**Background**

Glass workshops move heavy panes between racks, benches and frames. Today that takes four people with hand cups, or a crane that can't turn a pane. We want a pillar-mounted glass pane manipulator that one person guides by hand. The workshops rearrange their bays, so it must move with them.

**Goals**

- Carry panes of up to 250 kg, from 0.6 x 1.3 m upwards.
- Serve every radius from 1.0 to 2.4 m round the pillar. The swing is a full circle on some sites and must be limited on others.
- Bring a pane's centre anywhere from 0.8 to 1.6 m above the floor, at 0.25 m/s or more under full load.
- Turn an upright pane by 180 degrees in its own plane. Tilt panes up to 1.1 m high between upright and flat.
- When parked, stay put against a push of 150 N at the operator's grips.

**Constraints**

- No floor anchors. It must stand with 1.25 times its load at full reach.
- Floor space 1.35 x 1.35 m; clear height 4.5 m.
- It is moved by a fork truck that takes 3 t at a load centre of 600 mm. The forks are 150 wide and 50 thick, with centres set 550 apart.
- Indoors, with clean, dry panes. Compressed air at 6 bar and single-phase mains are laid on.
- The grip must hold twice the pane's weight, after EN 13155. If a supply fails, the arm must not drop and the pane must stay held for 5 minutes.
- 20 machines a year, at a build cost under 30,000 euros.
- The maker is a general machine builder with machining, fabrication, sheet work, painting and assembly. Foundries, forges, moulders, gear cutters, heat treaters and the usual component dealers are within reach.

## Design

**What the load does at full reach**

An upright pane hangs in front of its carrying axis. I allow 0.275 m, so with that axis 2.748 m out the pane is 3.02 m from the pillar. My mass estimates are 113 kg for the gripper, 69 kg for elbow and outer arm, and 97 kg for the inner arm. The pane gives 250 x 9.81 x 3.02 = 7.4 kN m and the rest about 4.9, so the slewing joint carries about 12.3 kN m. The elbow carries about 6 kN m.

**Standing without anchors**

The feet stand 574 mm from the middle. Past that line, full load tips with about 9.3 kN m, and the 1.25 test with 10.8.

A concrete block of 1.9 t on a 1.2 m square would be over half a metre high. I use stock steel plate instead: 120 and 20 mm plates 1200 square, a 10 mm skid plate, and a 20 mm plate over the fork lanes. They weigh about 1,861 kg. Base, pillar and head restore 2,303 x 9.81 x 0.574 = 13.0 kN m, 1.4 times what a full load tips with. A slab of 100 mm would give 11.7, a margin of only about 1.25 with no anchors to help. Without the lane plate (168 kg) the 13.0 falls to 12.0, a margin of 1.3, so the lanes give up 20 mm of height. They stay 60 high over 50 mm forks.

The pillar is 220 x 30 tube for the same reason. An 8 mm wall would weigh 176 kg less and lose 1.0 kN m. The pillar's highest stress is at the small end of the welded reducer, 168.3 x 8: 12.3 kN m / 154 cm3 = 80 N/mm2.

**Air or electricity**

An electric hoist could float a pane, but it needs force sensing, a drive and slip rings through the turning joints. Air floats a load by pressure alone, and it also makes the vacuum. At 20 machines a year I don't want to develop a controller, so all functions are pneumatic.

**An arm that folds and stays level**

One rigid arm reaches only one radius. A trolley on a jib needs a long level beam, and a rope can't hold a pane that hangs off-centre. I choose an inner arm of 1140 mm that lifts as a parallelogram, and an outer gooseneck of 1428 mm that turns about an upright elbow. Straight, they reach 40 + 1140 + 140 + 1428 = 2748 mm.

The gooseneck is longer than the distance from elbow to pillar, so a stop ends the fold at 155 degrees each way. The tool axis is then 604 mm from the pillar's axis.

With the arm 40 degrees up, two 35 mm rods below it share about 57 kN of thrust. Over 1140 mm each buckles at 117 kN; a 25 mm rod would buckle at 31.

**Lifting with 6 bar**

Full load needs (250 + 113 + 69) x 9.81 x 1.14 = 4.8 kN m, plus about 0.35 for the arm. The cylinder lies under the arm, pinned 266 mm below the main pivot, so it must push with 19.5 kN. At 6 bar even a 200 bore gives only 18.3 kN, and its barrel would strike the link rods, which leave a radius of 90 mm. A 160 bore fits, with a 2:1 pressure booster. At 11 bar it gives 5.7 kN m.

The booster's 1,000 normal l/min move the rod at 75 mm/s, and the tool about 4.3 times as fast: 0.32 m/s.

A blocking valve shuts the air in when the supply fails, and two spring-applied locks hold the rod with 2 x 16 = 32 kN. One alone would be weaker than the 19.5 kN of a full load; the two hold even the 1.25 test, 19.5 + 10.5 / 4 = 22.1 kN, without the shut-in air. If a pane falls off, the surplus is 250 x 9.81 x 4.29 = 10.5 kN, which either lock can take.

The lift ends 40 degrees up but only 20 degrees down, which leaves room on the rod for the second lock. The pane's centre then comes down to 1.81 - 1.14 x (sin 40 + sin 20) = 0.69 m.

**Three upright joints pushed by hand**

Slew, elbow and tool swivel each run in two taper roller bearings set by a nut. The middles of the slew bearings' outer rings are about 112 mm apart, so each bearing sees up to 110 kN. Types 30218 and 30216 are rated well above that when standing, the smaller for about 180 kN.

Each joint has a disc and a spring-applied caliper of 5 kN. At the slew, with friction 0.4, 2 x 5,000 x 0.4 x 0.15 m = 600 N m. A movable dog under a ring on the neck limits the slew to about 344 degrees; parked on spacers, it lets the head turn without end.

**Holding, turning and tilting glass**

Four 240 mm suction plates sit on swing links, on two carriers that slide on profile rails. With the links 22.5 degrees to the beam and the carriers 250 mm from its middle, they cover about 0.34 x 1.04 m.

Two 80 x 250 cylinders tilt the yoke with 890 N m when upright, where the pane needs 250 x 9.81 x 0.187 = 460 N m. An air motor with a self-locking worm turns the pane through a 15 to 60 tooth chain, with 160 N m. The handle folds up before a pane may go flat.

**Making twenty a year**

No pattern or mould pays at this volume, and the cost aim rules them out. Most plates are laser-cut, tubes sawn and shafts turned, mostly in S355, with 42CrMo4 for spindles and pins. The base plates' cut edges are ground smooth before welding and painting. Bearing seats in weldments are bored after welding, so those pieces carry stock or undersize holes. The neck keeps stock in its seats until flange and ring are on. The elbow block is milled from 7075 aluminium, because its seats, ports and stop pocket must agree in one piece.

Cylinders, valves, bearings, brake calipers, rails, gear motor, chain, enclosures and suction plates are bought.

**Air through the joints**

A 14 mm hose rises in the pillar and feeds the hollow slew spindle. Four 8 mm lines run inside arm and gooseneck, and cross elbow and swivel in ring grooves between O-rings. Vacuum passes a two-way union behind the pane, then two drag chains.

The air motor's hoses are at least 570 mm long. A flat pane needs about 504, and the shortest run with the pane upright, 360, would fall 144 short. Their slack bows out behind the yoke. Yoke plate and air motor part it from the chain, as the 7 mm between them is too narrow for an 8 mm hose.

**Building and servicing**

The base is levelled and the pillar bolted on. The slew unit comes complete from the bench, then head, cylinder and arm. The elbow's seal, upper inner ring and O-rings go onto its spindle before that enters the block, so no press force passes through rollers. Gooseneck, swivel, gripper and hoses follow. Six screws free the gooseneck and open the elbow's air fittings.

**Check against the brief**

The model that follows doesn't have the sensing valve for tall panes, the stronger slew stop, the second dog or the deeper vacuum settings named below, and all four hold up its release.

- Load 250 kg: met; the cylinder lifts about 295 kg at most.
- Pane size from 0.6 x 1.3 m: met, as the plates cover 0.34 x 1.04 m.
- Radius 1.0 to 2.4 m: met, 0.65 to 2.48 at the top of the lift and 0.60 to 2.75 with the arm level. Slew endless: met. Slew limited: missed for a full load at 0.5 m/s, which bends the stop for good. It is also missed for any swing much under 344 degrees, which needs a second dog on the ring.
- Pane centre 0.8 to 1.6 m: met, 0.69 to 1.81 m. Speed: met, 0.32 m/s.
- Turning: met, without end, but a full pane must be gripped within 65 mm of its centre of mass (160 / 2,452).
- Tilting 1.1 m panes: met, with hoses of 570 mm where 504 are needed. Barring the tilt for taller panes: missed. Above 1.3 m the edge would pass the grips. Nothing senses this, so it is a rule for the operator, which isn't enough: a sensing valve must block the tilt when glass reaches over 0.65 m below the turning axis. Its feeler must yield to suction plates that turn past it, which is still to be tried.
- Parked push: met at the three upright joints; the slew brake, the weakest, holds about 190 N at the far grip. The gripper still gives a little on its sway buffers.
- Stability at 1.25 times load: 13.0 against 10.8 kN m, to be tested with the weight hung on a locked arm. At rated load the margin is 13.0 / 9.3 = 1.4.
- Floor 1.2 m square: met. Height: met, 3.98 m.
- Truck: met with the arm folded. The first mass budget was 2,075 kg; the estimates add up to about 2,585, which the truck can still take out to 3,000 x 600 / 2,585 = 696 mm. With the folded arm across the forks, the centre of mass lies at about 630 mm or less.
- Twice the weight: 2.2 upright at the -0.7 bar that releases the lift, with friction 0.5. Missed while tilting: at about 27 degrees the glass also pulls away from the plates, which leaves 2.19 / 1.12 = 1.96. Sensing valve and whistle must therefore be set to -0.72 bar or deeper. Upright, it is missed if the vacuum sags past -0.64 bar; at -0.6 it is 1.9. One circuit alone has little reserve, so a whistle tells the operator to set down. The whistle is set to -0.7 bar, so it sounds before the grip on an upright pane falls under twice the weight at -0.64. At the ejectors' -0.85 bar, one circuit holds 1.3 times the pane (2.2 / 2 x 0.85 / 0.7).
- Supply failure: the pane should stay held for about 8 minutes at a leak of 0.1 l/min per circuit; to be tested. The arm doesn't drop: the two rod locks hold 32 kN against 19.5 from a full load.
- Cost: not costed, so the 30,000 euros aren't shown; parts and hours must be priced before release. Stock plate, laser-cut weldments and bought units serve it.

Other weak spots: a full load run into the slew stop at 0.5 m/s bends its bar for good, by an estimated 3 mm. A thicker bar in a buffer with more travel must take this without yielding; their sizes have to be worked out. The gooseneck's root welds are estimated at a million full lifts, untested.

design.py (build123d, millimetres) builds the pieces and their assembly, and ends with product, the parts list, where each made piece names the folder of its shop programs. Its other words: bodies: what moves as one, the first standing still; joins: how the copies of a body hold; joints: a tree, each at 0 in the pose drawn; stops: copies that meet at the end of a range; loops: pins that close a linkage; couples: gears, screws, belts and cables; cables: drawn only; order: each copy with the way it comes from, and how far; show: about six seconds of the product at work; bends: pressed aside as the other moves; carries: the load of its use; yearly: how many are made in a year; spec: the ratings, loads, sizes and flows of such a product; drives: what moves each axis; tools: tool points with their payload; tolerances: datums, sizes and fits that matter, by piece. Part 1 of 6:

FILE: design.py
"""Pillar-mounted pneumatic manipulator for glass panes of 250 kg, on a base that a fork lift can move."""

import math
from functools import cache

from build123d import *


def sin(degrees):
    return math.sin(math.radians(degrees))


def cos(degrees):
    return math.cos(math.radians(degrees))


def tan(degrees):
    return math.tan(math.radians(degrees))


def angle(x, y):
    return math.degrees(math.atan2(y, x))


PAYLOAD = 250  # kg

SLEW = 36  # the arm's heading from +x
LIFT, LIFT_LOW, LIFT_HIGH = -18, -20, 40  # the arm's slope, and its limits
ELBOW_END = 155  # the gooseneck folds this far each way, and stands on its stop
TOOL_HEADING = 12
PANE_TURN = 4
LINK_SET = 22.5  # the swing links' angle to the beam

# Threads and standard hardware
G18, G14, G12 = 9.73, 13.16, 20.96  # pipe threads G1/8, G1/4 and G1/2, ISO 228
PITCH = {5: 0.8, 6: 1, 8: 1.25, 10: 1.5, 12: 1.75, 16: 2, G18: 0.907, G14: 1.337, G12: 1.814}
CLEAR = {5: 5.5, 6: 6.6, 8: 9, 10: 11, 12: 13.5, 16: 17.5}
CAP_HEAD = {5: (8.5, 4), 6: (10, 5), 8: (13, 6), 10: (16, 8), 12: (18, 10), 16: (24, 14)}  # ISO 4762: head, key
HEX_HEAD = {8: (13, 5.3), 10: (16, 6.4), 12: (18, 7.5), 16: (24, 10), 20: (30, 12.5)}  # ISO 4017: across flats, height
FITTING = {G18: (6, 13, 8), G14: (8, 16, 8), G12: (10, 24, 14)}  # push-in fittings: thread length, across flats, tube
FITTING_H, ANGLE_MOUTH = 19, (19, 11.5)
BREAK = 0.5  # chamfer on turned edges
BLEND = 2  # fillet in a loaded shoulder
PLAY, WELDED_PLAY = 0.04, 0.1  # off a pin that turns in its hole, and off one whose bush is welded in
TIGHT = 0.02  # on the seats of the taper roller bearings (shafts m6, housings N7), and off the holes of dowel pins
DOWEL_OVER = 0.015  # m6

# Base
BASE_W, BASE_R, BASE_TOP = 1200, 35, 240
SLAB_T, UNDER_T = 120, 20  # the ballast is two stock plates
POCKET_TOP = BASE_TOP - SLAB_T - UNDER_T
SKID_W, SKID_T, SKID_Z, SKID_NOTCH = 1190, 10, 10, 70
POST, CORNER_WALL = (70, 70, 5), 8
CEILING_W, CEILING_T = 1040, 20  # ballast over the fork lanes, which stay 60 high and as wide as their mouths
POST_H = POCKET_TOP - SKID_Z - SKID_T
FOOT_AT, FOOT_D, FOOT_H = 574, 50, 135
FOOT_BELL_H, FOOT_NECK_D, FOOT_HEX_H = 26, 22, 10

# Pillar
SOLE_W, SOLE_T, SOLE_BOLTS, SOLE_HOLE = 490, 15, 222, 150
PILLAR, PILLAR_TOP = (220, 30), 2038
PILLAR_Z = BASE_TOP + SOLE_T
INLET_H = 110  # air inlet at the back
GUSSET_T, GUSSET_OUT, GUSSET_H, GUSSET_TIP, GUSSET_SAG = 10, 172, 334, 10, 20
REDUCER_L, REDUCER_D, REDUCER_WALL = 140, (219.1, 168.3), 8  # DIN 2616, DN 200 to DN 150
FLANGE_D, FLANGE_T, FLANGE_BOLTS, FLANGE_PILOT = 266, 20, 116, 140
NECK_Z = PILLAR_TOP + REDUCER_L + FLANGE_T

# Slew joint; heights from the neck's underside
NECK_D, NECK_TOP_D, NECK_H, NECK_BORE = 165, 190, 173, 126
RING_D, RING_Z, RING_T, RING_HOLES = 248, 108, 15, 112
SLEW_UPPER, SLEW_LOWER = (90, 160, 32.5, 26), (80, 140, 28.25, 22)  # 30218 and 30216: bore, outside, width, outer ring
SLEW_UPPER_Z, SLEW_LOWER_Z = 121, 33  # the outer rings' shoulders
SLEW_SEAL, SLEW_SEAL_Z = (110, 160, 12), 156
SLEW_NUT = (75, 98, 13, 2)  # KM15: thread, outside, height, pitch
SPINDLE_FLANGE_D, SPINDLE_FLANGE_Z, SPINDLE_BOLTS, SPINDLE_PILOT, SPINDLE_BORE = 156, 170, 65, 60, 19
SPINDLE_THREAD_Z, TAIL_D, TAIL_Z, TAIL_RINGS = -16, 30, -38, (-32, -25)
CUP_RIM_D, CUP_RIM_T, CUP_ROOM_D, CUP_FLOOR, CUP_Z = 152, 4, 126, -19, -54
DISC_T, SLEW_DISC_D, SLEW_DISC_SCREWS = 6, 330, 87.5
DOG_T, DOG_W, DOG_ROOT, DOG_REACH, DOG_AT = 10, 24, 158, 192, -15
DOG_PACKER_T, DOG_SPACER, DOG_DROP = 6, (20, 4.5), 24  # the packer keeps the set dog 4 under the caliper
SEGMENT_T, SEGMENT_AT = 6, -75
CALIPER_W, CALIPER_IN, CALIPER_OUT, CALIPER_THIN, CALIPER_THICK, CALIPER_HOLES = 62, 30, 34, 16, 70, (22, 20)
CALIPER_SINK, CALIPER_NUTS = (14, 8.5), ((-21, -15), (26, -62))  # counterbores under it; the nuts on its sides
SLEW_CALIPER_AT = 160

# Head; x along the arm, heights from the floor
DECK_Z, DECK_T, DECK_BACK, DECK_FRONT, DECK_W, DECK_CUT = NECK_Z + NECK_H + DISC_T / 2 + CALIPER_THIN, 30, -172, 125, 230, 22
HEAD_SOLE_T, HEAD_SOLE_HOLE = 20, 160
HEAD_Z, HEAD_TOP = DECK_Z + DECK_T + HEAD_SOLE_T, 2990
HEAD_BOLTS = ((-150, 80), (-150, -80), (95, 58), (95, -58))
HEAD_IN, SIDE_T, BACK_T = 87, 25, 10
HEAD_OUT = HEAD_IN + SIDE_T
HEAD_FRONT, HEAD_BACK, BACK_LEAN, BACK_L = 120, -132, 9.5, 545
PIVOT_X, PIVOT_Z, LINK_DROP, RAM_DROP = 40, 2916, 155, 266
PIVOT_BEARING, SHIM = (35, 72, 28), (35, 45, 2)  # sealed 22207, for 50 kN; DIN 988 support ring
SHAFT_D, PIN_D = PIVOT_BEARING[0], 30
COVER_W, COVER_T, COVER_WINDOW, COVER_SCREWS, COVER_ROWS = 84, 8, 64, 32, (38, -51, -212, -298)
COVER_ARCH, COVER_GAP, COVER_SEAT = 6, 14, (PIVOT_BEARING[1] + 0.4, PIVOT_BEARING[2] - SIDE_T)
STUB_D, STUB_L = 25, 45
TIE_D, TIES, TIE_Z = 30, (-78, 14), 2481
SIDE_HOLES, SIDE_HOLE_D = ((-21, 2660), (-23, 2627)), 16
STRIKER_AT, STRIKER_T, STRIKER_R, STRIKER_W, STRIKER_REACH, STRIKER_SCREWS = -12, 10, 16, 110, 186, (38, 136)
STRIKER_SHOULDER, STRIKER_DROP, STRIKER_TIP = 35, 82, 40
STRIKER_BAR, STRIKER_BAR_L, STRIKER_BUFFER = 20, 100, (26, 55, 3)  # the buffer: across, long, and its floor
CABINET, CABINET_WALL, CABINET_Y, CABINET_UP, DOOR_T = (250, 340, 152), 1.5, 22, 345, 18
CABINET_SCREWS = [(CABINET_Y + x, y) for x in (-67, 67) for y in (-140, 140)]
CABINET_HOLES, CABINET_HOLE_D = ((CABINET_Y, 60), (CABINET_Y, -110)), 40
CABINET_INLET, CABINET_TANK_HOLE, BRAKE_WAY = (145, 45), -90, (CABINET_Y, 80 - CABINET_UP)
VALVE_PLATE, VALVE_FOOT = (220, 310, 6), 4.5
HEAD_VALVES = {  # width, depth, height, bonnet, and the places on the plate
    "Pressure booster": ((236, 76, 90, 44), [(-68, 0, 90)]),
    "Volume booster": ((64, 50, 55, 48), [(55, -55, 0)]),
    "Pilot guard valve": ((40, 26, 36, 0), [(60, 2, 0)]),
    "Alarm valve": ((40, 26, 36, 14), [(55, 112, 0)]),
    "Air distributor": ((32, 26, 30, 0), [(-12, 5, 90), (78, 59, 90)]),
}
TANK_D, TANK_L, TANK_GAP, TANK_AT, TANK_FEET = 125, 430, 8, (-20, 98), 120
FILTER_AT, FILTER_W, FILTER_SCREWS = (52, 86), 54, 18

# Parallelogram; x along the arm from its pivot
ARM_L, ARM_TUBE = 1140, (120, 6)
ROOT_L, ROOT_H, ROOT_R, ROOT_T, ROOT_FULL, ROOT_SKIN, ROOT_END_T = 223, 156, 45, 15, 70, 6, 20
ROOT_OUT = HEAD_IN - SHIM[2]
ROOT_BOLTS = (ROOT_L - 34, ROOT_L - 12)  # in the cheeks' top edges, for a lifting bracket
ARM_FLANGE_T, ARM_BOLTS, HOSE_WAY = 15, (59, 55), 60
ARM_DOWEL, ARM_DOWELS = 12, ((-73, 0), (73, 0))  # they take the arm's twist
ARM_TUBE_X = ROOT_L + ROOT_END_T + ARM_FLANGE_T
FORK_BEARING, FORK_SHIM = (45, 85, 28), (45, 55, 2)  # sealed 22209, for 65 kN with the gooseneck square to the arm
FORK_T, FORK_R, FORK_L, FORK_H, FORK_GAP, FORK_WEB_T = 25, 45, 250, 116, 130, 12
FORK_RIB, FORK_RIB_X = (190, 30, 10), -145
RAM_EYE, LUG_T, LUG_IN, LUG_R, LUG_L = (854, -215), 15, 26, 40, 180  # with the eye here, the lift at the tool is even within 70 N each way
EYE_R, EYE_W, EYE_T, EYE_L, LINK_D = 32, 40, 20, 115, 35
LINK_SHANK, LINK_THREAD, LINK_NUT = (22, 50), (24, 55), (36, 12)
LINK_PITCHES = (2, 1.5)  # one turn of a rod sets its length by 0.5, with both eyes on their shafts
ROOT_SET_AT, EYE_SET_AT = 120, -55  # set screws
LINK_Y = ROOT_OUT - EYE_T / 2
LINK_X = EYE_L + LINK_NUT[1] + 8  # past the lock nut, and room to turn it back
RAM_BORE, RAM_D, RAM_FROM, RAM_TO, RAM_CAP, RAM_ROD, RAM_BOSS, RAM_ROD_L = 160, 168, 100, 469, 25, 40, 110, 638.5
RAM_STROKE, RAM_PISTON, RAM_PORT, RAM_TAP, RAM_BREATHER = 262, 30, -60, (-36, 40), (0, -68)  # its ends stop the arm
LOCK_D, LOCK_L, LOCK_PORT, ROD_EYE_L = 110, 130, (40, 215), 62  # the two rod locks on its nose, which share a port
RAM_BAR, RAM_LOADED_BAR, SUPPLY_BAR, BOOSTER_FLOW = 11, 10, 6, 1000  # the most that the cylinder gets, and what a full load takes; normal litres a minute
FUSE_L, BLOCKING_L, BLOCKING_PILOT, OVERSPEED = 45, 56, (27, 45), (24, 50)
SPACER = (40, 4.5)

# Elbow; x from the upper pivot, heights from the block's top
BLOCK_W, BLOCK_TOP, BLOCK_FRONT, BLOCK_SLOPE, BLOCK_LUG_R = 126, 58, 238, 18, 50
BLOCK_SLOT_W, BLOCK_SLOT_X, BLOCK_SHOULDER, LEAD_IN = 64, 60, 3, 1.5
BLOCK_PIVOTS = ((0, FORK_BEARING), (-LINK_DROP, PIVOT_BEARING))
FORK_RELIEF = (2 * BLOCK_TOP + 6, BLOCK_W / 2 + FORK_SHIM[2] + FORK_T - ROOT_OUT)
ELBOW_X = 140
ELBOW_UPPER, ELBOW_LOWER = (70, 110, 25, 19), (60, 95, 23, 17.5)  # 32014 X and 32012 X
ELBOW_UPPER_Z, ELBOW_LOWER_Z, ELBOW_RELIEFS = -37, -125, (98, 84)
ELBOW_SEAL, ELBOW_NUT = (80, 110, 10), (55, 75, 11, 2)
ELBOW_BORE, ELBOW_LAND = 68, (-42, -116)  # the O-rings' bore clears the lower seat, and the upper bearing passes over their land
RING_LEAD_L, RING_LEAD_ANGLE, RING_LEAD_R = (4, 2), 20, 1  # the cones at that bore's upper and lower mouth, to ISO 3601-2, and the radius of their edges
ELBOW_RINGS, ELBOW_DRILLED, ELBOW_PORTS_Y = range(-62, -111, -12), (11.8, 15.5), (-14, 14, -14, 14)
ELBOW_FLANGE_D, ELBOW_FLANGE_Z, ELBOW_FLANGE_TOP, ELBOW_BOLTS, ELBOW_PILOT, ELBOW_END_Z = 146, 12, 26, 62.5, 60, -165
ELBOW_DISC_D, SECTOR_T, SECTOR_R, SECTOR_SCREWS = 240, 20, (75, 89), (-11, 0, 11)
STOP_T, STOP_W, STOP_TIP, STOP_H, STOP_PIVOT_Z = 20, 30, 20, 20, -100  # the stop lever, sunk in the block's front
STOP_PAD, STOP_PAD_Z, STOP_SQUEEZE = (25, 50, 20), -37, 0.4
STOP_POCKET_L, STOP_POCKET_T, STOP_POCKET_R = 124, 22, 12
STOP_SCREW, STOP_PLAY = (12, 30, 10, 16), 0.2  # ISO 7379: shoulder, its length, thread, its length
BRACKET_T, BRACKET_R, BRACKET_DROP, BRACKET_SCREWS = 10, 16, 75, [(x, down) for x in (-18, 18) for down in (42, 62)]

# Gooseneck; x from the elbow's axis, heights from the floor
REACH = 1428
GOOSE_FOOT_T, GOOSE_STUB, GOOSE_STUB_TOP, GOOSE_CAP_T = 20, (80, 80, 10), 2830, 6
GOOSE_BOX, GOOSE_Z, GOOSE_RISE, GOOSE_LEG_L, GOOSE_FALL = (120, 80, 5), 2764, 3.5, 1127, 49.5
GOOSE_COPE, HAUNCH_T, HAUNCH_X, HAUNCH_SLOPE = 8, 8, 52, 35  # the leg reaches round the stub's corners, and a flat bar props it from the foot
STUB_CHEEK_T, STUB_CHEEK_BACK, STUB_CHEEK_NOSE, STUB_CHEEK_H = 5, -20, 175, 90
PEAK_PLATE, PLUG_SLOT, PEAK_SLOTS = (75, 90, 4), (52, 24), 30  # each wing's length, height and thickness; slots for plug welds
DROP_TUBE, DROP_CAP, COPE_X = (80, 6), (116, 76, 5), 10
NOSE_TOP, NOSE_D, NOSE_FLANGE_T, NOSE_BORE = 1682, 70, 8, 56
GOOSE_WAY, NOSE_WAY, NOSE_WAY_Z, NOSE_WAY_AT = 40, 24, 30, 150  # for the hoses

# Tool swivel; heights from the floor
SWIVEL_TOP, SWIVEL_Z, SWIVEL_D, SWIVEL_FLANGE_D, SWIVEL_FLANGE_T, SWIVEL_BOLTS = 1606, 1505, 88, 112, 18, 48
SWIVEL_BEARING, SWIVEL_UPPER_Z, SWIVEL_LOWER_Z = (40, 68, 19, 14.5), 1582, 1524  # 32008 X
SWIVEL_BORE, SWIVEL_LAND, SWIVEL_RELIEF = 40.3, 39.9, (60, 4)  # the O-rings' bore clears the upper seat; room for the bearings' cages
SWIVEL_NUT = (35, 52, 8, 1.5)  # KM7
SWIVEL_RINGS, SWIVEL_DRILLED, WAY_W = range(1532, 1577, 11), (10, 9), 4  # an air way lies between each two O-rings
SWIVEL_SHAFT_TOP, SWIVEL_PORTS_AT, SWIVEL_STAGGER, OUTLET_Z = 1611, -15, 7, 1491
COLLAR_D, COLLAR_Z, SHANK_D = 52, 1481, 35
SWIVEL_DISC_D, SWIVEL_DISC_SCREWS = 160, 39
TAB_WASHERS = {SLEW_NUT: (1.5, 8, 3.5), ELBOW_NUT: (1.25, 8, 2.5), SWIVEL_NUT: (1.25, 6, 2.5)}  # DIN 5406 under each nut: thickness, and the inner tab's width and depth
BOSS_D, BOSS_FLAT, BOSS_BOLTS = 52, 24.5, (1446, 1467)

# Gripper frame; y is negative toward the pane, heights from the floor
HANGER_W, HANGER_D, HANGER_T = 232, 88, 10
HANGER_Z = SWIVEL_Z - DISC_T / 2 - CALIPER_THICK - HANGER_T
CHEEK_W, CHEEK_T, CHEEK_R, CHEEK_BAR, CHEEK_IN = 140, 8, 17, 11, 31
SWAY_Z, SWAY_PIN, SWAY_BUSH, SWAY_END = 1363, 16, 25, 4
BUFFER_X, BUFFER_D, BUFFER_H = 88, 40, 35  # each is squeezed by 1 as fitted
CROSSBAR, FRAME_TUBE, FRAME_X, UPRIGHT_Z, UPRIGHT_TOP = (50, 40, 4), (40, 40, 4), 165, 1200, 1516
STRUT, STRUT_TOP, STRUT_FALL = (60, 40, 4), 1286, 40
TILT_AHEAD, TILT_Z, TILT_END = 88, 785, 90
LEG_Z, LEG_FOOT_W, LEG_FOOT_T = 852, 46, 20
TILTER_X, TILTER_Z, STUD_D, STUD_PIN = 235, 1498, 25, 16
TILTER_E, TILTER_BORE, TILTER_STROKE, TILTER_BODY, TILTER_CAP, TILTER_TG, TILTER_ROD, TILTER_WH = 94, 80, 250, 378, 43, 72, 25, 46  # ISO 15552
TILTER_EYE, TILTER_EYE_W, TILTER_EYE_T, TILTER_THREAD_L = 36, 21, 12, 40
BALL_D, BALL_W, BALL_BORE, ROD_END_L, ROD_END_IN = 34.93, 25, 20, 77, 26  # ISO 12240-4, series K
BOX, BOX_WALL, BOX_Z, LID_T = (222, 168, 96), 3, 1247, 16
BOX_HOLE_D, BOX_HOLE_Z, BOX_INLETS, BOX_OUTLETS = 26, 80, 55, (-65, -20, 70, 25)  # hose ways
BOX_FLOOR, BOX_PIPS = 10, ((55, 62), (0, 62), (55, 42), (0, 20), (66, 0), (46, 0))  # a quarter of the bosses on its back
RIVET_NUT = (9, 13, 1.5)  # M6: hole, head, and the head's height
BOX_AHEAD = CROSSBAR[1] / 2 + RIVET_NUT[2]
STRAP, STRAP_X, STRAP_TOP, STRAP_HOLES = (18, 220, 4), 102, 1382, (SWAY_Z, 1318, 1176)
BOX_VALVES = {
    "Vacuum ejector": ((40, 24, 36, 0), [(-68, -54, 0), (68, -54, 0)]),
    "Vent valve": ((40, 24, 36, 0), [(-68, -20, 0), (68, -20, 0)]),
    "Vacuum sensing valve": ((40, 24, 36, 0), [(0, -20, 0), (0, -54, 0)]),
    "Valve manifold": ((124, 40, 42, 0), [(0, 17, 0)]),
    "Release interlock": ((20, 24, 36, 0), [(-80, 54, 0)]),
    "Cylinder interlock": ((20, 24, 36, 0), [(-33, 54, 0)]),
    "Balance regulator": ((40, 24, 30, 20), [(24, 54, 0)]),
    "Selector valve": ((20, 24, 36, 0), [(81, 54, 0)]),
    "Control guard valve": ((20, 24, 36, 0), [(92, 17, 90)]),
    "Bleed valve": ((20, 24, 36, 0), [(-92, 17, 90)]),
}
RESERVOIR, RESERVOIR_AT, RESERVOIR_BOSS, RESERVOIR_PLATE = (100, 200), (104, 185), 8, (50, 6)  # one for each vacuum circuit, and one between them for the control air
CONTROL_BOSS = (24, 26)  # under the middle one
HANDLE_Y, HANDLE_TUBE, HANDLE_POST_Z, HINGE_Z, HINGE_T, HINGE_STOP = 300, (40, 40, 3), 1032, 987, 6, 78
HANDLE_STEM, LATCH_R, LATCH_T, LATCH_PLAY = (30, 30, 3), 55, 4, 1
FRICTION_D, DISC_SPRING = 40, (12.2, 25, 1.5, 1.75)  # 2.05 high when free: 1800 N on two linings hold 21 N m against the handle's 15
SENSOR_AT, SENSOR_NOSE, SENSOR_L = (26, 33), 12, 34  # the latch plate covers this place only with the handles up
UPRIGHT_SENSOR, SENSOR_LUG = (92, 872), (67, 24, 4, 45)  # behind the yoke; its lug: long, wide, thick, and the flange
HANDLE_BAR, HANDLE_Z, HANDLE_W = (35, 35, 3), 575, 510
GRIP_PLATE, GRIP_X, GRIP_Z, GRIP_HOLES = (110, 187, 4), 265, 628, 55
BUTTONS, BUTTON_HOLE = ((-26, 66), (26, 66)), 22.5
GRIP_CONTROLS = ((-28, 26), (-28, -13))  # stop and lowering button on the left, load knob and brake selector on the right
GRIP_TOP_HOLES = [(s * x, 86) for s in (-1, 1) for x in (22, 46)]
PANEL, PANEL_Z, PANEL_GAUGES = (190, 200, 4), 1165, ((-15, 0), (45, 0))  # a gauge for each vacuum circuit
PANEL_SWITCHES = ((-30, -68), (15, -68), (-32, 66))  # release, suction and a second stop
LOAD_GAUGE, LOAD_VALVE_L = (45, 66), 44

# Tilt yoke and pane rotation; "ahead" is toward the pane from the swivel's axis
HUB_Z = 727
CRANK, CRANK_X, CRANK_T, CRANK_R, YOKE_TIE, YOKE_TIE_AT = (161, -84), 192.5, 15, 26, (40, 4), (104, -104)  # 90 degrees take the cylinders' whole stroke
YOKE_AHEAD, YOKE_T, YOKE_LOW, YOKE_WAIST, YOKE_TOP, YOKE_NECK, YOKE_HOLE = 57, 15, -92, 23, 158, 210, 130
SHELF, GEAR_X, GEAR_FEET, GEAR_AHEAD = (118, 78, 10), -45, (70, 26), 39
TURN_BEARING, TURN_INNER, TURN_OUTER, TURN_TRACK = (80, 165, 22), 48.5, 74, 124
TURN_SEAT = (TURN_BEARING[1] + 0.15, 2)
TURN_AHEAD = YOKE_AHEAD + YOKE_T - TURN_SEAT[1]
HUB_AHEAD = TURN_AHEAD + TURN_BEARING[2]
HUB_FLANGE_D, HUB_FLANGE_T, HUB_D, HUB_BOLTS, HUB_PILOT, HUB_SPIGOT = 112, 6, 80, 30, 35, 5
HUB_WAY, HUB_WAYS = 6, ((0, -7.5), (0, 7.5))  # one for each vacuum circuit
UNION_FLANGE_T, UNION_BOLTS, UNION_RING, UNION_GROOVE = 10, 31, (10, 1.5), (2, 1.15)
CHAIN_PITCH, CHAIN_ROLLER, CHAIN_LINKS, WHEEL_TEETH, PINION_TEETH, WHEEL_T = 12.7, 8.51, 78, 60, 15, 6  # ISO 606, 08B-1
CHAIN_CENTRES = 239.7
CHAIN_AHEAD = HUB_AHEAD + HUB_FLANGE_T + WHEEL_T / 2
GEAR_UP = math.sqrt(CHAIN_CENTRES ** 2 - GEAR_X ** 2)

# Suction frame
BEAM_AHEAD, BEAM_L, BEAM_H, BEAM_T, BEAM_BAR, BEAM_SOLID = 143, 964, 146, 12, 24, 60
BEAM_FACE = BEAM_AHEAD + BEAM_T
STIFFENER, STIFFENER_X = (40, 25, 3), (60, 300)
RAIL_W, RAIL_H, RAIL_WAIST = 23, 22, 16.6  # profile rail, size 25
RAIL_Y, RAIL_SCREWS = 61, [s * x for s in (-1, 1) for x in range(90, 451, 120)]
CARRIER_X, CARRIER_IN, CARRIER_OUT = 250, 40, 180
STRIP_W, STRIP_T, STRIP_X, INDEX_PITCH, INDEX_PIN = 18, 6, (60, 458), 20, 8
PLUNGER_L, PLUNGER_TRAVEL = 38, 8
STRIP_SCREWS = (CARRIER_X - CARRIER_IN - 13, CARRIER_X + CARRIER_OUT + 13)  # their heads stop the plunger
SLIDER, SLIDER_STEEL, SLIDER_GAP, SLIDER_SCREWS = (84, 48, 40), 58, 5.5, (17.5, 17.5)  # its standard carriage; the height is from the rail's underside
CARRIAGE = (100, 176, 6)
DRAG_FOOT = 5  # of a drag chain's end bracket
CARRIAGE_AHEAD = BEAM_FACE + SLIDER[2]
CARRIER_AHEAD = CARRIAGE_AHEAD + CARRIAGE[2]
CARRIER_W, CARRIER_T, CARRIER_DEEP, CARRIER_PIVOT, CARRIER_SLOT = 66, 4, 32, 274, (108, 240, 20)
BACK_SLOT_END = 200  # the back plate's slot ends between the sides
INDEX_DISC_D, INDEX_R, INDEX_STEP = 146, 62, 22.5
SWING_L, SWING_W, SWING_T, SWING_RIBS, SLEEVE, INDEX_SLEEVE = 325, 48, 5, (100, 170), (22, 4.5), (16, 3.5)
RIB_WAY = 12
PAD_D, PAD_PORT, PAD_PORT_AT, PAD_RIBS = 240, 68, -132, 10
DRAG_R, DRAG_T, DRAG_UP, DRAG_LOOP, DRAG_FIXED, DRAG_TAB, CARRIAGE_WAYS = 26, 14, 20, 385, 48, 22, 24  # 496 of chain, where the carrier's outer end takes 486

# Worked out from the sizes
SLEW_NUT_Z, ELBOW_NUT_Z, SWIVEL_NUT_Z = SLEW_LOWER_Z - SLEW_LOWER[2], ELBOW_LOWER_Z - ELBOW_LOWER[2], SWIVEL_UPPER_Z + SWIVEL_BEARING[2]  # where the tab washers lie
ELBOW_TOP = PIVOT_Z + ARM_L * sin(LIFT) + BLOCK_TOP
ELBOW_WAYS, SWIVEL_WAYS = [[(a + b) / 2 for a, b in zip(rings, rings[1:])] for rings in (ELBOW_RINGS, SWIVEL_RINGS)]  # supply, balance pilot, cylinder line, run line
GOOSE_STUB_Z = ELBOW_TOP + ELBOW_FLANGE_TOP + DISC_T + GOOSE_FOOT_T
GOOSE_UP = GOOSE_Z - GOOSE_STUB_Z
HAUNCH_L = (GOOSE_UP * cos(GOOSE_RISE) + (HAUNCH_X - GOOSE_STUB[0] / 2) * sin(GOOSE_RISE) - GOOSE_BOX[0] / 2) / sin(HAUNCH_SLOPE - GOOSE_RISE)
PEAK = (GOOSE_STUB[0] / 2 + GOOSE_LEG_L * cos(GOOSE_RISE), GOOSE_Z + GOOSE_LEG_L * sin(GOOSE_RISE))
KNEE_L = (REACH - PEAK[0]) / cos(GOOSE_FALL)
KNEE_Z = PEAK[1] - KNEE_L * sin(GOOSE_FALL)
DROP_TOP = KNEE_Z + (GOOSE_BOX[0] / 2 - DROP_CAP[2]) / cos(GOOSE_FALL)
STRUT_Z = STRUT_TOP - STRUT[0] / 2 / cos(STRUT_FALL)
STRUT_L = (TILT_AHEAD - FRAME_TUBE[0] / 2) / cos(STRUT_FALL)
LEG_TOP = STRUT_Z - STRUT_L * sin(STRUT_FALL)
LEG_CUT = angle(FRAME_TUBE[0] / 2, STRUT[0] / 2 / cos(STRUT_FALL) - FRAME_TUBE[0] / 2 * tan(STRUT_FALL))
LUG_TOP = -math.sqrt(ARM_TUBE[0] ** 2 / 4 - LUG_IN ** 2)
TILT_SPACER_L = CRANK_X - FRAME_X - BALL_W / 2
STOP_POCKET_W = STOP_W + 2 * (STOP_PAD[0] - STOP_SQUEEZE)
STOP_SINK = STOP_SCREW[1] - STOP_T - STOP_PLAY


def ram_span(slope):
    """From the lift cylinder's rear pivot to its rod eye, at that slope of the arm."""
    return RAM_EYE[0] * cos(slope) - RAM_EYE[1] * sin(slope), RAM_DROP + RAM_EYE[0] * sin(slope) + RAM_EYE[1] * cos(slope)


def tilter_span(tilt):
    """From a tilt cylinder's stud to its crank pin, backward and upward."""
    return CRANK[0] * cos(tilt) - CRANK[1] * sin(tilt) - TILT_AHEAD, TILT_Z + CRANK[0] * sin(tilt) + CRANK[1] * cos(tilt) - TILTER_Z


# Features that many pieces share

UP, DOWN = (Align.CENTER, Align.CENTER, Align.MIN), (Align.CENTER, Align.CENTER, Align.MAX)
FLIP = Rot(180, 0, 0)
X, Y, Z = Vector(1, 0, 0), Vector(0, 1, 0), Vector(0, 0, 1)
BOTH = (-1, 1)


def toward(at, way, x=None):
    """A place whose z axis points that way."""
    return Location(Plane(origin=at, z_dir=way, x_dir=x))


def around(radius, count, z=0, phase=0):
    return [Rot(0, 0, phase + 360 * k / count) * Pos(radius, 0, z) for k in range(count)]


def radial(radius, z, heading=0):
    return Rot(0, 0, heading) * toward((radius, 0, z), X, Y)


def corners(x, y, z=0):
    return [(a * x, b * y, z) for a in BOTH for b in BOTH]


def circles(d, *places):
    """Round holes in the sketch that is being drawn."""
    with Locations(*places):
        Circle(d / 2, mode=Mode.SUBTRACT)


def drilled(d, depth, *places):
    with Locations(*places):
        Cylinder(d / 2, depth, align=DOWN, mode=Mode.SUBTRACT)


def pointed(d, depth, *places):
    """Blind holes that end in the drill's point."""
    drilled(d, depth, *places)
    with Locations(*places), Locations((0, 0, -depth)):
        Cone(0, d / 2, d / 2 * tan(31), align=DOWN, mode=Mode.SUBTRACT)


def tapped(d, depth, *places):
    """Blind threads, with the tap drill's hole three pitches deeper."""
    drilled(d, depth, *places)
    drilled(round(d - PITCH[d], 1), depth + 3 * PITCH[d], *places)


def countersunk(d, *places):
    with Locations(*places):
        CounterSinkHole(CLEAR[d] / 2, 1.12 * d, counter_sink_angle=90)


def grooved(d, width, *heights):
    """Ring grooves about z, down to that diameter."""
    with Locations(*[(0, 0, z) for z in heights]):
        add(band(d, FLANGE_D + 10, width), mode=Mode.SUBTRACT)


def band(bore, outside, width):
    with BuildPart() as ring:
        Cylinder(outside / 2, width)
        Cylinder(bore / 2, width, mode=Mode.SUBTRACT)
    return ring.part


def belted(*wheels):
    """The outline round circles (x, y, radius), taken anticlockwise."""
    runs = []
    for (ax, ay, ar), (bx, by, br) in zip(wheels, wheels[1:] + wheels[:1]):
        out = angle(bx - ax, by - ay) - math.degrees(math.acos((ar - br) / math.hypot(bx - ax, by - ay)))
        runs.append(((ax + ar * cos(out), ay + ar * sin(out)), (bx + br * cos(out), by + br * sin(out))))
    with BuildSketch() as outline:
        with BuildLine():
            for (a, b), (c, _) in zip(runs, runs[1:] + runs[:1]):
                Line(a, b)
                TangentArc(b, c, tangent=Vector(b) - Vector(a))
        make_face()
    return outline.sketch


def stepped(start, outside, inside=(), blends=()):
    """Half the section of a turned piece, its outer edges broken. A step is (diameter, to z), or (diameter, diameter, to z) for a cone; a blend is (z, radius) in a shoulder."""

    def side(steps):
        points, z = [], start
        for step in steps:
            points += [Vector(step[0] / 2, z), Vector(step[-2] / 2, step[-1])]
            z = step[-1]
        return [p for p, q in zip(points, [None] + points) if q is None or (p - q).length > 1e-6]

    loop, points = side(outside) + side(inside or [(0, outside[-1][-1])])[::-1], []
    for before, p, after in zip(loop[-1:] + loop, loop, loop[1:] + loop[:1]):
        a, b = p - before, after - p
        sharp = p.X > 0 and a.normalized().cross(b.normalized()).Z > 0.9 and min(a.length, b.length) > 1.9 * BREAK
        points += [p - a.normalized() * BREAK, p + b.normalized() * BREAK] if sharp else [p]
    with BuildSketch(Plane.XZ) as half:
        Polygon(*points, align=None)
        for z, radius in blends:
            root = min((p for p in side(outside) if p.Y == z), key=lambda p: p.X)
            fillet(half.vertices().sort_by_distance(root)[0], radius)
    return half.sketch


def ring_lead_in(bore, length, place):
    """A cone with rounded edges in the mouth of a bore for O-rings."""
    mouth, r = bore + 2 * length * tan(RING_LEAD_ANGLE), RING_LEAD_R
    with BuildPart() as cone:
        revolve(stepped(-length - r, [(bore, -length), (bore, mouth, 0), (mouth + 4 * r, r)], blends=[(-length, r), (0, r)]), Axis.Z)
    with Locations(place):
        add(cone.part, mode=Mode.SUBTRACT)


def keyway(nut, start, end):
    """On +x, for the tab washer under a bearing nut."""
    _, width, depth = TAB_WASHERS[nut]
    with BuildPart() as way:
        with BuildSketch(Plane.YZ.offset(nut[0] / 2 - depth - 0.5)):
            with Locations((0, (start + end) / 2)):
                SlotCenterToCenter(abs(end - start), width, rotation=90)
        extrude(amount=2 * depth)
    add(way.part, mode=Mode.SUBTRACT)


def sawn(section, length, start=0, end=0):
    """Stock along z, cut at these mitres. The section is (d,), (d, wall) or (w, h, wall)."""
    over = 1.5 * section[0]
    with BuildPart() as bar:
        with BuildSketch(Plane.XY.offset(-over)):
            if len(section) == 3:
                w, h, wall = section
                RectangleRounded(w, h, 1.5 * wall)
                RectangleRounded(w - 2 * wall, h - 2 * wall, wall / 2, mode=Mode.SUBTRACT)
            else:
                Circle(section[0] / 2)
                if len(section) == 2:
                    Circle(section[0] / 2 - section[1], mode=Mode.SUBTRACT)
        extrude(amount=length + 2 * over)
        split(bisect_by=Plane((0, 0, 0), z_dir=(-sin(start), 0, cos(start))), keep=Keep.TOP)
        split(bisect_by=Plane((0, 0, length), z_dir=(-sin(end), 0, cos(end))), keep=Keep.BOTTOM)
    return bar.part


def headed_pin(d, length, head, thread):
    """A pin along -z under its head, tapped at the tip for the screw that keeps it."""
    with BuildPart() as pin:
        revolve(stepped(-length, [(d, 0), (head, 5)]), Axis.Z)
        tapped(thread, 2 * thread + 2, Pos(0, 0, -length) * FLIP)
    return pin.part


def sprocket_outline(teeth):
    r, seat = CHAIN_PITCH / 2 / sin(180 / teeth), CHAIN_ROLLER / 2 + 0.1
    with BuildSketch() as gap:
        with BuildLine():
            x, y = r - seat * sin(20), seat * cos(20)
            ThreePointArc((x, y), (r - seat, 0), (x, -y))
            Polyline((x, -y), (x + 5, -y - 5 * tan(20)), (x + 5, y + 5 * tan(20)), (x, y))
        make_face()
    with BuildSketch() as outline:
        Circle(r + 3)
        with PolarLocations(0, teeth):
            add(gap.sketch, mode=Mode.SUBTRACT)
    return outline.sketch


# Base and pillar

SOLE_HOLES = [(x * SOLE_BOLTS, y * SOLE_BOLTS) for x in (-1, 0, 1) for y in (-1, 0, 1) if x or y]


def make_ballast_slab():
    with BuildPart() as slab:
        with BuildSketch():
            RectangleRounded(BASE_W, BASE_W, BASE_R)
        extrude(amount=SLAB_T)
        tapped(16, 32, *[(x, y, SLAB_T) for x, y in SOLE_HOLES])
        drilled(18, 25, *[Pos(at) * FLIP for at in corners(FOOT_AT, FOOT_AT)])  # room to level the feet
    return slab.part


def make_under_plate():
    with BuildPart() as plate:
        with BuildSketch():
            RectangleRounded(BASE_W, BASE_W, BASE_R)
            circles(16, *corners(FOOT_AT, FOOT_AT))
        extrude(amount=UNDER_T)
    return plate.part


def make_skid_plate():
    with BuildPart() as plate:
        with BuildSketch():
            Rectangle(SKID_W, SKID_W - 2 * SKID_NOTCH)
            Rectangle(SKID_W - 2 * SKID_NOTCH, SKID_W)
        extrude(amount=SKID_T)
    return plate.part


def make_pocket_post():
    return sawn(POST, POST_H)


def make_pocket_ceiling():
    with BuildPart() as plate:
        with BuildSketch():
            RectangleRounded(CEILING_W, CEILING_W, 20)
            RectangleRounded(POST[0] + 20, POST[1] + 20, 10, mode=Mode.SUBTRACT)  # round the middle post and its seam
        extrude(amount=CEILING_T)
    return plate.part


def make_corner_angle():
    with BuildPart() as corner:
        with BuildSketch():
            Rectangle(SKID_NOTCH, CORNER_WALL, align=Align.MIN)
            Rectangle(CORNER_WALL, SKID_NOTCH, align=Align.MIN)
        extrude(amount=POST_H)
    return corner.part


def make_foot_plate():
    with BuildPart() as plate:
        with BuildSketch():
            RectangleRounded(SOLE_W, SOLE_W, 10)
            circles(CLEAR[16], *SOLE_HOLES)
            circles(SOLE_HOLE, (0, 0))
        extrude(amount=SOLE_T)
    return plate.part


def make_pillar_tube():
    with BuildPart() as tube:
        add(sawn(PILLAR, PILLAR_TOP - PILLAR_Z))
        drilled(G12, 2 * PILLAR[1], radial(PILLAR[0] / 2, INLET_H, 90))
    return tube.part


def make_gusset():
    low, high = Vector(GUSSET_OUT, GUSSET_TIP), Vector(GUSSET_TIP, GUSSET_H)
    with BuildPart() as gusset:
        with BuildSketch():
            with BuildLine():
                Polyline(high, (0, GUSSET_H), (0, GUSSET_TIP), (GUSSET_TIP, 0), (GUSSET_OUT, 0), low)
                SagittaArc(low, high, GUSSET_SAG)
            make_face()
        extrude(amount=GUSSET_T)
    return gusset.part


def bolted_flange(bore):
    with BuildPart() as flange:
        with BuildSketch():
            Circle(FLANGE_D / 2)
            circles(bore, (0, 0))
            circles(CLEAR[12], *around(FLANGE_BOLTS, 8))
        extrude(amount=FLANGE_T)
    return flange.part


def make_pillar_flange():
    return bolted_flange(FLANGE_PILOT)


# Slew joint

def make_slew_neck():
    with BuildPart() as neck:
        revolve(stepped(0, [(NECK_D, RING_Z), (NECK_TOP_D, NECK_H)],
                        [(CUP_RIM_D, CUP_RIM_T), (SLEW_LOWER[1] - TIGHT, SLEW_LOWER_Z), (NECK_BORE, SLEW_UPPER_Z - 4), (SLEW_UPPER[1] - 14, SLEW_UPPER_Z), (SLEW_UPPER[1] - TIGHT, NECK_H)],
                        blends=[(RING_Z, 2 * BLEND)]), Axis.Z)
        tapped(6, 14, *around(SLEW_DISC_SCREWS, 6, NECK_H))
    return neck.part


def make_neck_flange():
    return bolted_flange(NECK_D + 0.3)


def make_neck_ring():
    with BuildPart() as ring:
        with BuildSketch():
            Circle(RING_D / 2)
            circles(NECK_TOP_D + 0.3, (0, 0))
            circles(10, *around(RING_HOLES, 12))
        extrude(amount=RING_T)
    return ring.part

def make_slew_spindle():
    top, seat = DECK_Z - NECK_Z, SLEW_NUT_Z + 5
    lower, upper = SLEW_LOWER[0] + TIGHT, SLEW_UPPER[0] + TIGHT
    with BuildPart() as spindle:
        revolve(stepped(TAIL_Z, [(TAIL_D - 0.1, SPINDLE_THREAD_Z), (SLEW_NUT[0], seat), (lower, SLEW_LOWER_Z + 6), (lower, upper, SLEW_UPPER_Z - 4), (upper, SLEW_UPPER_Z + SLEW_UPPER[2]),
                                 (SLEW_SEAL[0], SPINDLE_FLANGE_Z), (SPINDLE_FLANGE_D, top), (SPINDLE_PILOT - PLAY, top + 10)], [(SPINDLE_BORE, top + 10)],
                        blends=[(SLEW_UPPER_Z + SLEW_UPPER[2], BLEND), (SPINDLE_FLANGE_Z, BLEND)]), Axis.Z)
        grooved(SLEW_NUT[0] - 3, 4, seat - 2)  # thread relief
        keyway(SLEW_NUT, SPINDLE_THREAD_Z, SLEW_NUT_Z)
        grooved(TAIL_D - 4, 3.4, *TAIL_RINGS)
        drilled(G12, 14, (0, 0, top + 10))
        drilled(16, top - SPINDLE_FLANGE_Z, *around(SPINDLE_BOLTS, 8, top, 22.5))
    return spindle.part


def make_feed_cup():
    """Centres the neck on the pillar, keeps the grease in, and feeds the air into the spindle's tail"""
    with BuildPart() as cup:
        revolve(stepped(CUP_Z, [(FLANGE_PILOT - 0.5, 0), (CUP_RIM_D - 0.1, CUP_RIM_T)], [(SPINDLE_BORE, TAIL_Z - 2), (TAIL_D, CUP_FLOOR - 3), (TAIL_D, TAIL_D + 2, CUP_FLOOR), (CUP_ROOM_D, CUP_RIM_T)]), Axis.Z)
        drilled(G12, TAIL_Z - 2 - CUP_Z, (0, 0, TAIL_Z - 2))
    return cup.part


def make_slew_brake_disc():
    with BuildPart() as disc:
        with BuildSketch():
            Circle(SLEW_DISC_D / 2)
            circles(SPINDLE_FLANGE_D + 2, (0, 0))
        extrude(amount=DISC_T)
        countersunk(6, *around(SLEW_DISC_SCREWS, 6, DISC_T))
    return disc.part


DOG_HOLES = [Rot(0, 0, s * 15) * Pos(RING_HOLES, 0) for s in BOTH]


def ring_sector(inner, outer, half):
    with BuildSketch() as sector:
        Circle(outer)
        Circle(inner, mode=Mode.SUBTRACT)
        Polygon((0, 0), (2 * outer * cos(half), -2 * outer * sin(half)), (2 * outer, 0), (2 * outer * cos(half), 2 * outer * sin(half)), align=None, mode=Mode.INTERSECT)
    return sector.sketch


def make_stop_segment():
    with BuildPart() as segment:
        with BuildSketch() as outline:
            add(ring_sector(NECK_TOP_D / 2 + 6, RING_D / 2 + 6, 42))
            fillet(outline.vertices(), 6)
            circles(CLEAR[10], *DOG_HOLES)
        extrude(amount=SEGMENT_T)
    return segment.part


def make_dog_packer():
    with BuildPart() as packer:
        with BuildSketch():
            with Locations((RING_HOLES * cos(15), 0)):
                SlotCenterToCenter(2 * RING_HOLES * sin(15), DOG_W, rotation=90)
            circles(CLEAR[10], *DOG_HOLES)
        extrude(amount=DOG_PACKER_T)
    return packer.part


def make_dog_spacer():
    return sawn(DOG_SPACER, DOG_DROP)


def make_stop_dog():
    """Parked on its spacers it passes under the striker's buffer, and the slew is endless. With dog and spacers swapped it lies on the packer, and meets the buffer at any pair of the ring's holes."""
    x, y, edge = RING_HOLES * cos(15), RING_HOLES * sin(15), DOG_W / 2 + 2
    with BuildPart() as dog:
        with BuildSketch() as outline:
            half = [(x - edge, y + edge), (x + edge, y + edge), (DOG_ROOT, DOG_W / 2), (DOG_REACH, DOG_W / 2)]
            Polygon(*[(a, -b) for a, b in half], *half[::-1], align=None)
            fillet(outline.vertices(), 6)
            circles(CLEAR[10], *DOG_HOLES)
        extrude(amount=DOG_T)
    return dog.part


# Head

def caliper_holes(disc):
    return [Pos(disc / 2 + CALIPER_HOLES[0], s * CALIPER_HOLES[1]) for s in BOTH]


STRIKER_HOLES = [(STRIKER_AT + s * STRIKER_SCREWS[0], -STRIKER_SCREWS[1]) for s in BOTH]
DECK_TAPS = [tuple((Rot(0, 0, SLEW_CALIPER_AT) * at).position)[:2] for at in caliper_holes(SLEW_DISC_D)]


def make_head_deck():
    ear = SLEW_DISC_D / 2 + CALIPER_OUT
    with BuildPart() as deck:
        with BuildSketch() as outline:
            with Locations(((DECK_BACK + DECK_FRONT) / 2, 0)):
                Rectangle(DECK_FRONT - DECK_BACK, DECK_W)
            chamfer(outline.vertices(), DECK_CUT)
            with Locations(Rot(0, 0, SLEW_CALIPER_AT) * Pos(ear / 2, 0)):
                Rectangle(ear, CALIPER_W + 8)
            with Locations((STRIKER_AT, -STRIKER_SCREWS[1] + 15)):
                Rectangle(STRIKER_W, 60)
            circles(SPINDLE_PILOT, (0, 0))
            circles(CLEAR[16], *around(SPINDLE_BOLTS, 8, 0, 22.5))
            circles(16, *HEAD_BOLTS)
            circles(10, *STRIKER_HOLES)
            circles(8, *DECK_TAPS)
        extrude(amount=DECK_T)
    return deck.part


def make_head_sole():
    with BuildPart() as sole:
        with BuildSketch():
            with Locations(((DECK_BACK + HEAD_FRONT) / 2, 0)):
                RectangleRounded(HEAD_FRONT - DECK_BACK, 2 * HEAD_OUT, 8)
            circles(HEAD_SOLE_HOLE, (0, 0))
            circles(CLEAR[16], *HEAD_BOLTS)
        extrude(amount=HEAD_SOLE_T)
    return sole.part


COVER_HOLES = [(s * COVER_SCREWS, y) for s in BOTH for y in COVER_ROWS]


def make_head_side():
    """Its origin is the arm's pivot."""
    low, high, back, front = HEAD_Z - PIVOT_Z, HEAD_TOP - PIVOT_Z, HEAD_BACK - PIVOT_X, HEAD_FRONT - PIVOT_X
    with BuildPart() as side:
        with BuildSketch() as outline:
            Polygon((back, low), (front, low), (front, high), (back + (high - low) * tan(BACK_LEAN), high), align=None)
            fillet(outline.vertices().group_by(Axis.Y)[-1], 20)
            circles(PIVOT_BEARING[1], (0, 0), (0, -LINK_DROP))
            circles(PIN_D, (0, -RAM_DROP))
            circles(6, *COVER_HOLES)
            circles(CLEAR[16], *[(x - PIVOT_X, TIE_Z - PIVOT_Z) for x in TIES])
            circles(SIDE_HOLE_D, *[(x - PIVOT_X, z - PIVOT_Z) for x, z in SIDE_HOLES])
        extrude(amount=SIDE_T)
    return side.part


def make_head_back():
    """Its origin lies behind the cabinet's middle."""
    with BuildPart() as back:
        with BuildSketch():
            with Locations((CABINET_Y, BACK_L / 2 + BACK_T * tan(BACK_LEAN) - CABINET_UP)):
                Rectangle(2 * HEAD_IN, BACK_L)
            circles(8, *CABINET_SCREWS)
            circles(CABINET_HOLE_D, *CABINET_HOLES)
            circles(SIDE_HOLE_D, BRAKE_WAY)
        extrude(amount=BACK_T)
    return back.part


def make_head_tie():
    with BuildPart() as tie:
        revolve(stepped(-HEAD_IN, [(TIE_D, HEAD_IN)]), Axis.Z)
        tapped(16, 26, Pos(0, 0, HEAD_IN), FLIP * Pos(0, 0, HEAD_IN))
    return tie.part


def make_bearing_cover():
    """Keeps the outer rings, which centre it, and the cylinder's pin; its three fields are one plate"""
    half = COVER_SCREWS - 15
    with BuildPart() as cover:
        with BuildSketch():
            with Locations((0, (COVER_ROWS[0] + COVER_ROWS[-1]) / 2)):
                RectangleRounded(COVER_W, COVER_ROWS[0] - COVER_ROWS[-1] + 20, 10)
            circles(COVER_WINDOW, (0, 0), (0, -LINK_DROP))
            circles(STUB_D + 0.5, (0, -RAM_DROP))
            circles(CLEAR[6], *COVER_HOLES)
            for row, s in zip(COVER_ROWS[1:3], BOTH):  # the arched gaps between the fields
                SlotArc(Edge.make_three_point_arc((-half, row), (0, row + s * COVER_ARCH / 2), (half, row)), COVER_GAP, mode=Mode.SUBTRACT)
        extrude(amount=COVER_T)
        drilled(COVER_SEAT[0], COVER_SEAT[1], (0, 0, COVER_T), (0, -LINK_DROP, COVER_T))
    return cover.part


def make_head_shaft():
    with BuildPart() as shaft:
        revolve(stepped(-HEAD_IN - PIVOT_BEARING[2], [(SHAFT_D, HEAD_IN + PIVOT_BEARING[2])]), Axis.Z)
    return shaft.part


def make_cylinder_pin():
    with BuildPart() as pin:
        revolve(stepped(-HEAD_OUT - COVER_T, [(STUB_D, -HEAD_OUT), (PIN_D - PLAY, HEAD_OUT), (STUB_D, HEAD_OUT + COVER_T + STUB_L)]), Axis.Z)
    return pin.part


def make_cylinder_spacer():
    return sawn(SPACER, HEAD_IN - RAM_BOSS / 2 - 0.5)


def bent_corner(t, radius, flat, drop):
    """The side view of a sheet that lies on z = 0, runs along x to its outer face at x = flat, and is bent down."""
    with BuildSketch(Plane.XZ) as section:
        Polygon((0, 0), (flat - t, 0), (flat - t, -drop), (flat, -drop), (flat, t), (0, t), align=None)
        fillet(section.vertices().sort_by_distance((flat - t, 0, 0))[0], radius)
        fillet(section.vertices().sort_by_distance((flat, t, 0))[0], radius + t)
    return section.sketch


STRIKER_FLAT = STRIKER_REACH - STRIKER_SCREWS[1] + 15


def make_slew_striker():
    with BuildPart() as striker:
        extrude(bent_corner(STRIKER_T, STRIKER_R, STRIKER_FLAT, STRIKER_DROP), STRIKER_W / 2, both=True)
        with BuildSketch(Plane.YZ):
            Polygon((STRIKER_TIP / 2, -STRIKER_DROP), (STRIKER_W / 2, -STRIKER_DROP), (STRIKER_W / 2, -STRIKER_SHOULDER), align=None)
            mirror(about=Plane.YZ)
            with Locations((0, -STRIKER_DROP)):
                Rectangle(STRIKER_BAR + 0.4, 2 * (STRIKER_BAR_L - STRIKER_BUFFER[1]))  # the bar is welded in here
        extrude(amount=STRIKER_FLAT, mode=Mode.SUBTRACT)
        drilled(CLEAR[10], STRIKER_T, *[(15, s * STRIKER_SCREWS[0], STRIKER_T) for s in BOTH])
    return striker.part


def make_striker_bar():
    return sawn((STRIKER_BAR,), STRIKER_BAR_L)


def valve_holes(valves):
    return [Pos(x, y) * Rot(0, 0, turn) * Pos(s * (size[0] / 2 + 7), 0) for size, places in valves.values() for x, y, turn in places for s in BOTH]


def make_valve_plate():
    with BuildPart() as plate:
        with BuildSketch():
            RectangleRounded(*VALVE_PLATE[:2], 5)
            circles(CLEAR[8], *CABINET_SCREWS)
            circles(CABINET_HOLE_D, *CABINET_HOLES)
            circles(5, *valve_holes(HEAD_VALVES))
        extrude(amount=VALVE_PLATE[2])
    return plate.part


# Parallelogram

ROOT_BOLT_HOLES = [toward((x, ROOT_H / 2, ROOT_T / 2), Y, X) for x in ROOT_BOLTS]


def make_root_cheek():
    with BuildPart() as cheek:
        with BuildSketch():
            add(belted((0, 0, ROOT_R), (ROOT_FULL, 20 - ROOT_H / 2, 20), (ROOT_FULL, ROOT_H / 2 - 20, 20)))
            with Locations((ROOT_FULL, 0)):
                Rectangle(ROOT_L - ROOT_FULL, ROOT_H, align=(Align.MIN, Align.CENTER))
            circles(SHAFT_D, (0, 0))
            circles(30, (ROOT_L - 27, 0))
            circles(8, *[(ROOT_L - x, s * 36) for x in (20, 95) for s in BOTH])
        extrude(amount=ROOT_T)
        drilled(8, ROOT_R, radial(ROOT_R, ROOT_T / 2, ROOT_SET_AT))  # set screw
        tapped(8, 18, *ROOT_BOLT_HOLES)
    return cheek.part


def make_root_skin():
    with BuildPart() as skin:
        Box(ROOT_L - ROOT_FULL, 2 * (ROOT_OUT - ROOT_T), ROOT_SKIN, align=(Align.MIN, Align.CENTER, Align.MIN))
    return skin.part


def arm_joint_plate(t, hole):
    with BuildPart() as plate:
        with BuildSketch():
            RectangleRounded(2 * ROOT_OUT, ROOT_H, 6)
            circles(HOSE_WAY, (0, 0))
            circles(hole, *corners(*ARM_BOLTS))
            circles(ARM_DOWEL - TIGHT, *ARM_DOWELS)
        extrude(amount=t)
    return plate.part


def make_root_end():
    return arm_joint_plate(ROOT_END_T, 16)


def make_arm_flange():
    return arm_joint_plate(ARM_FLANGE_T, CLEAR[16])


def make_arm_tube():
    return sawn(ARM_TUBE, ARM_L - FORK_GAP - FORK_WEB_T - ARM_TUBE_X)


def make_fork_web():
    with BuildPart() as web:
        with BuildSketch():
            RectangleRounded(ARM_TUBE[0], ARM_TUBE[0] + 10, 6)
            circles(HOSE_WAY, (0, 0))
        extrude(amount=FORK_WEB_T)
    return web.part


def make_fork_cheek():
    with BuildPart() as cheek:
        with BuildSketch():
            add(belted((0, 0, FORK_R), (-FORK_GAP, FORK_H / 2 - 25, 25), (20 - FORK_L, 0, 20), (-FORK_GAP, 25 - FORK_H / 2, 25)))
            circles(FORK_BEARING[0], (0, 0))
        extrude(amount=FORK_T)
        drilled(*FORK_RELIEF, (0, 0, FORK_T))  # over the elbow block's lug
    return cheek.part


def make_fork_rib():
    long, high, t = FORK_RIB
    with BuildPart() as rib:
        with BuildSketch() as outline:
            Polygon((-long / 2, 0), (long / 2, 0), (long / 2, 6), (long / 5, high), (-long / 5, high), (-long / 2, 6), align=None)
            fillet(outline.vertices().group_by(Axis.Y)[-1], 2 * high)
        extrude(amount=t)
    return rib.part


def make_rod_lug():
    """Its origin is the rod eye's pin."""
    top = LUG_TOP - RAM_EYE[1]
    with BuildPart() as lug:
        with BuildSketch():
            add(belted((0, 0, LUG_R), (LUG_L / 2 - 10, top - 10, 10), (10 - LUG_L / 2, top - 10, 10)))
            circles(PIN_D, (0, 0))
        extrude(amount=LUG_T)
    return lug.part


def make_rod_pin():
    return headed_pin(PIN_D - PLAY, 2 * (LUG_IN + LUG_T), 40, 12)


def make_link_eye():
    with BuildPart() as eye:
        with BuildSketch() as outline:
            Circle(EYE_R)
            Rectangle(EYE_L, EYE_W, align=(Align.MIN, Align.CENTER))
            fillet(outline.vertices().filter_by_position(Axis.X, 1, EYE_R), 25)
            circles(SHAFT_D, (0, 0))
            with Locations((EYE_L, 0)):
                Rectangle(LINK_SHANK[1], LINK_SHANK[0], align=(Align.MAX, Align.CENTER), mode=Mode.SUBTRACT)  # the stud is welded in here
        extrude(amount=EYE_T)
        drilled(8, EYE_R, radial(EYE_R, EYE_T / 2, EYE_SET_AT))  # set screw
    return eye.part


def make_link_stud():
    with BuildPart() as stud:
        revolve(stepped(-LINK_SHANK[1], [(LINK_SHANK[0], 0), LINK_THREAD]), Axis.Z)
    return stud.part


def make_fine_link_stud():
    return make_link_stud()


def make_link_rod():
    length, (d, long) = ARM_L - 2 * LINK_X, LINK_THREAD
    with BuildPart() as rod:
        add(sawn((LINK_D,), length))
        for pitch, end in zip(LINK_PITCHES, (FLIP, Pos(0, 0, length))):
            drilled(d, long - LINK_NUT[1], end)
            drilled(d - pitch, long - LINK_NUT[1] + 3 * pitch, end)
    return rod.part


def tapped_shaft(d, thread):
    with BuildPart() as shaft:
        revolve(stepped(-ROOT_OUT, [(d, ROOT_OUT)]), Axis.Z)
        tapped(thread, 2 * thread + 2, Pos(0, 0, ROOT_OUT), FLIP * Pos(0, 0, ROOT_OUT))
    return shaft.part


def make_fork_shaft():
    return tapped_shaft(FORK_BEARING[0], 16)
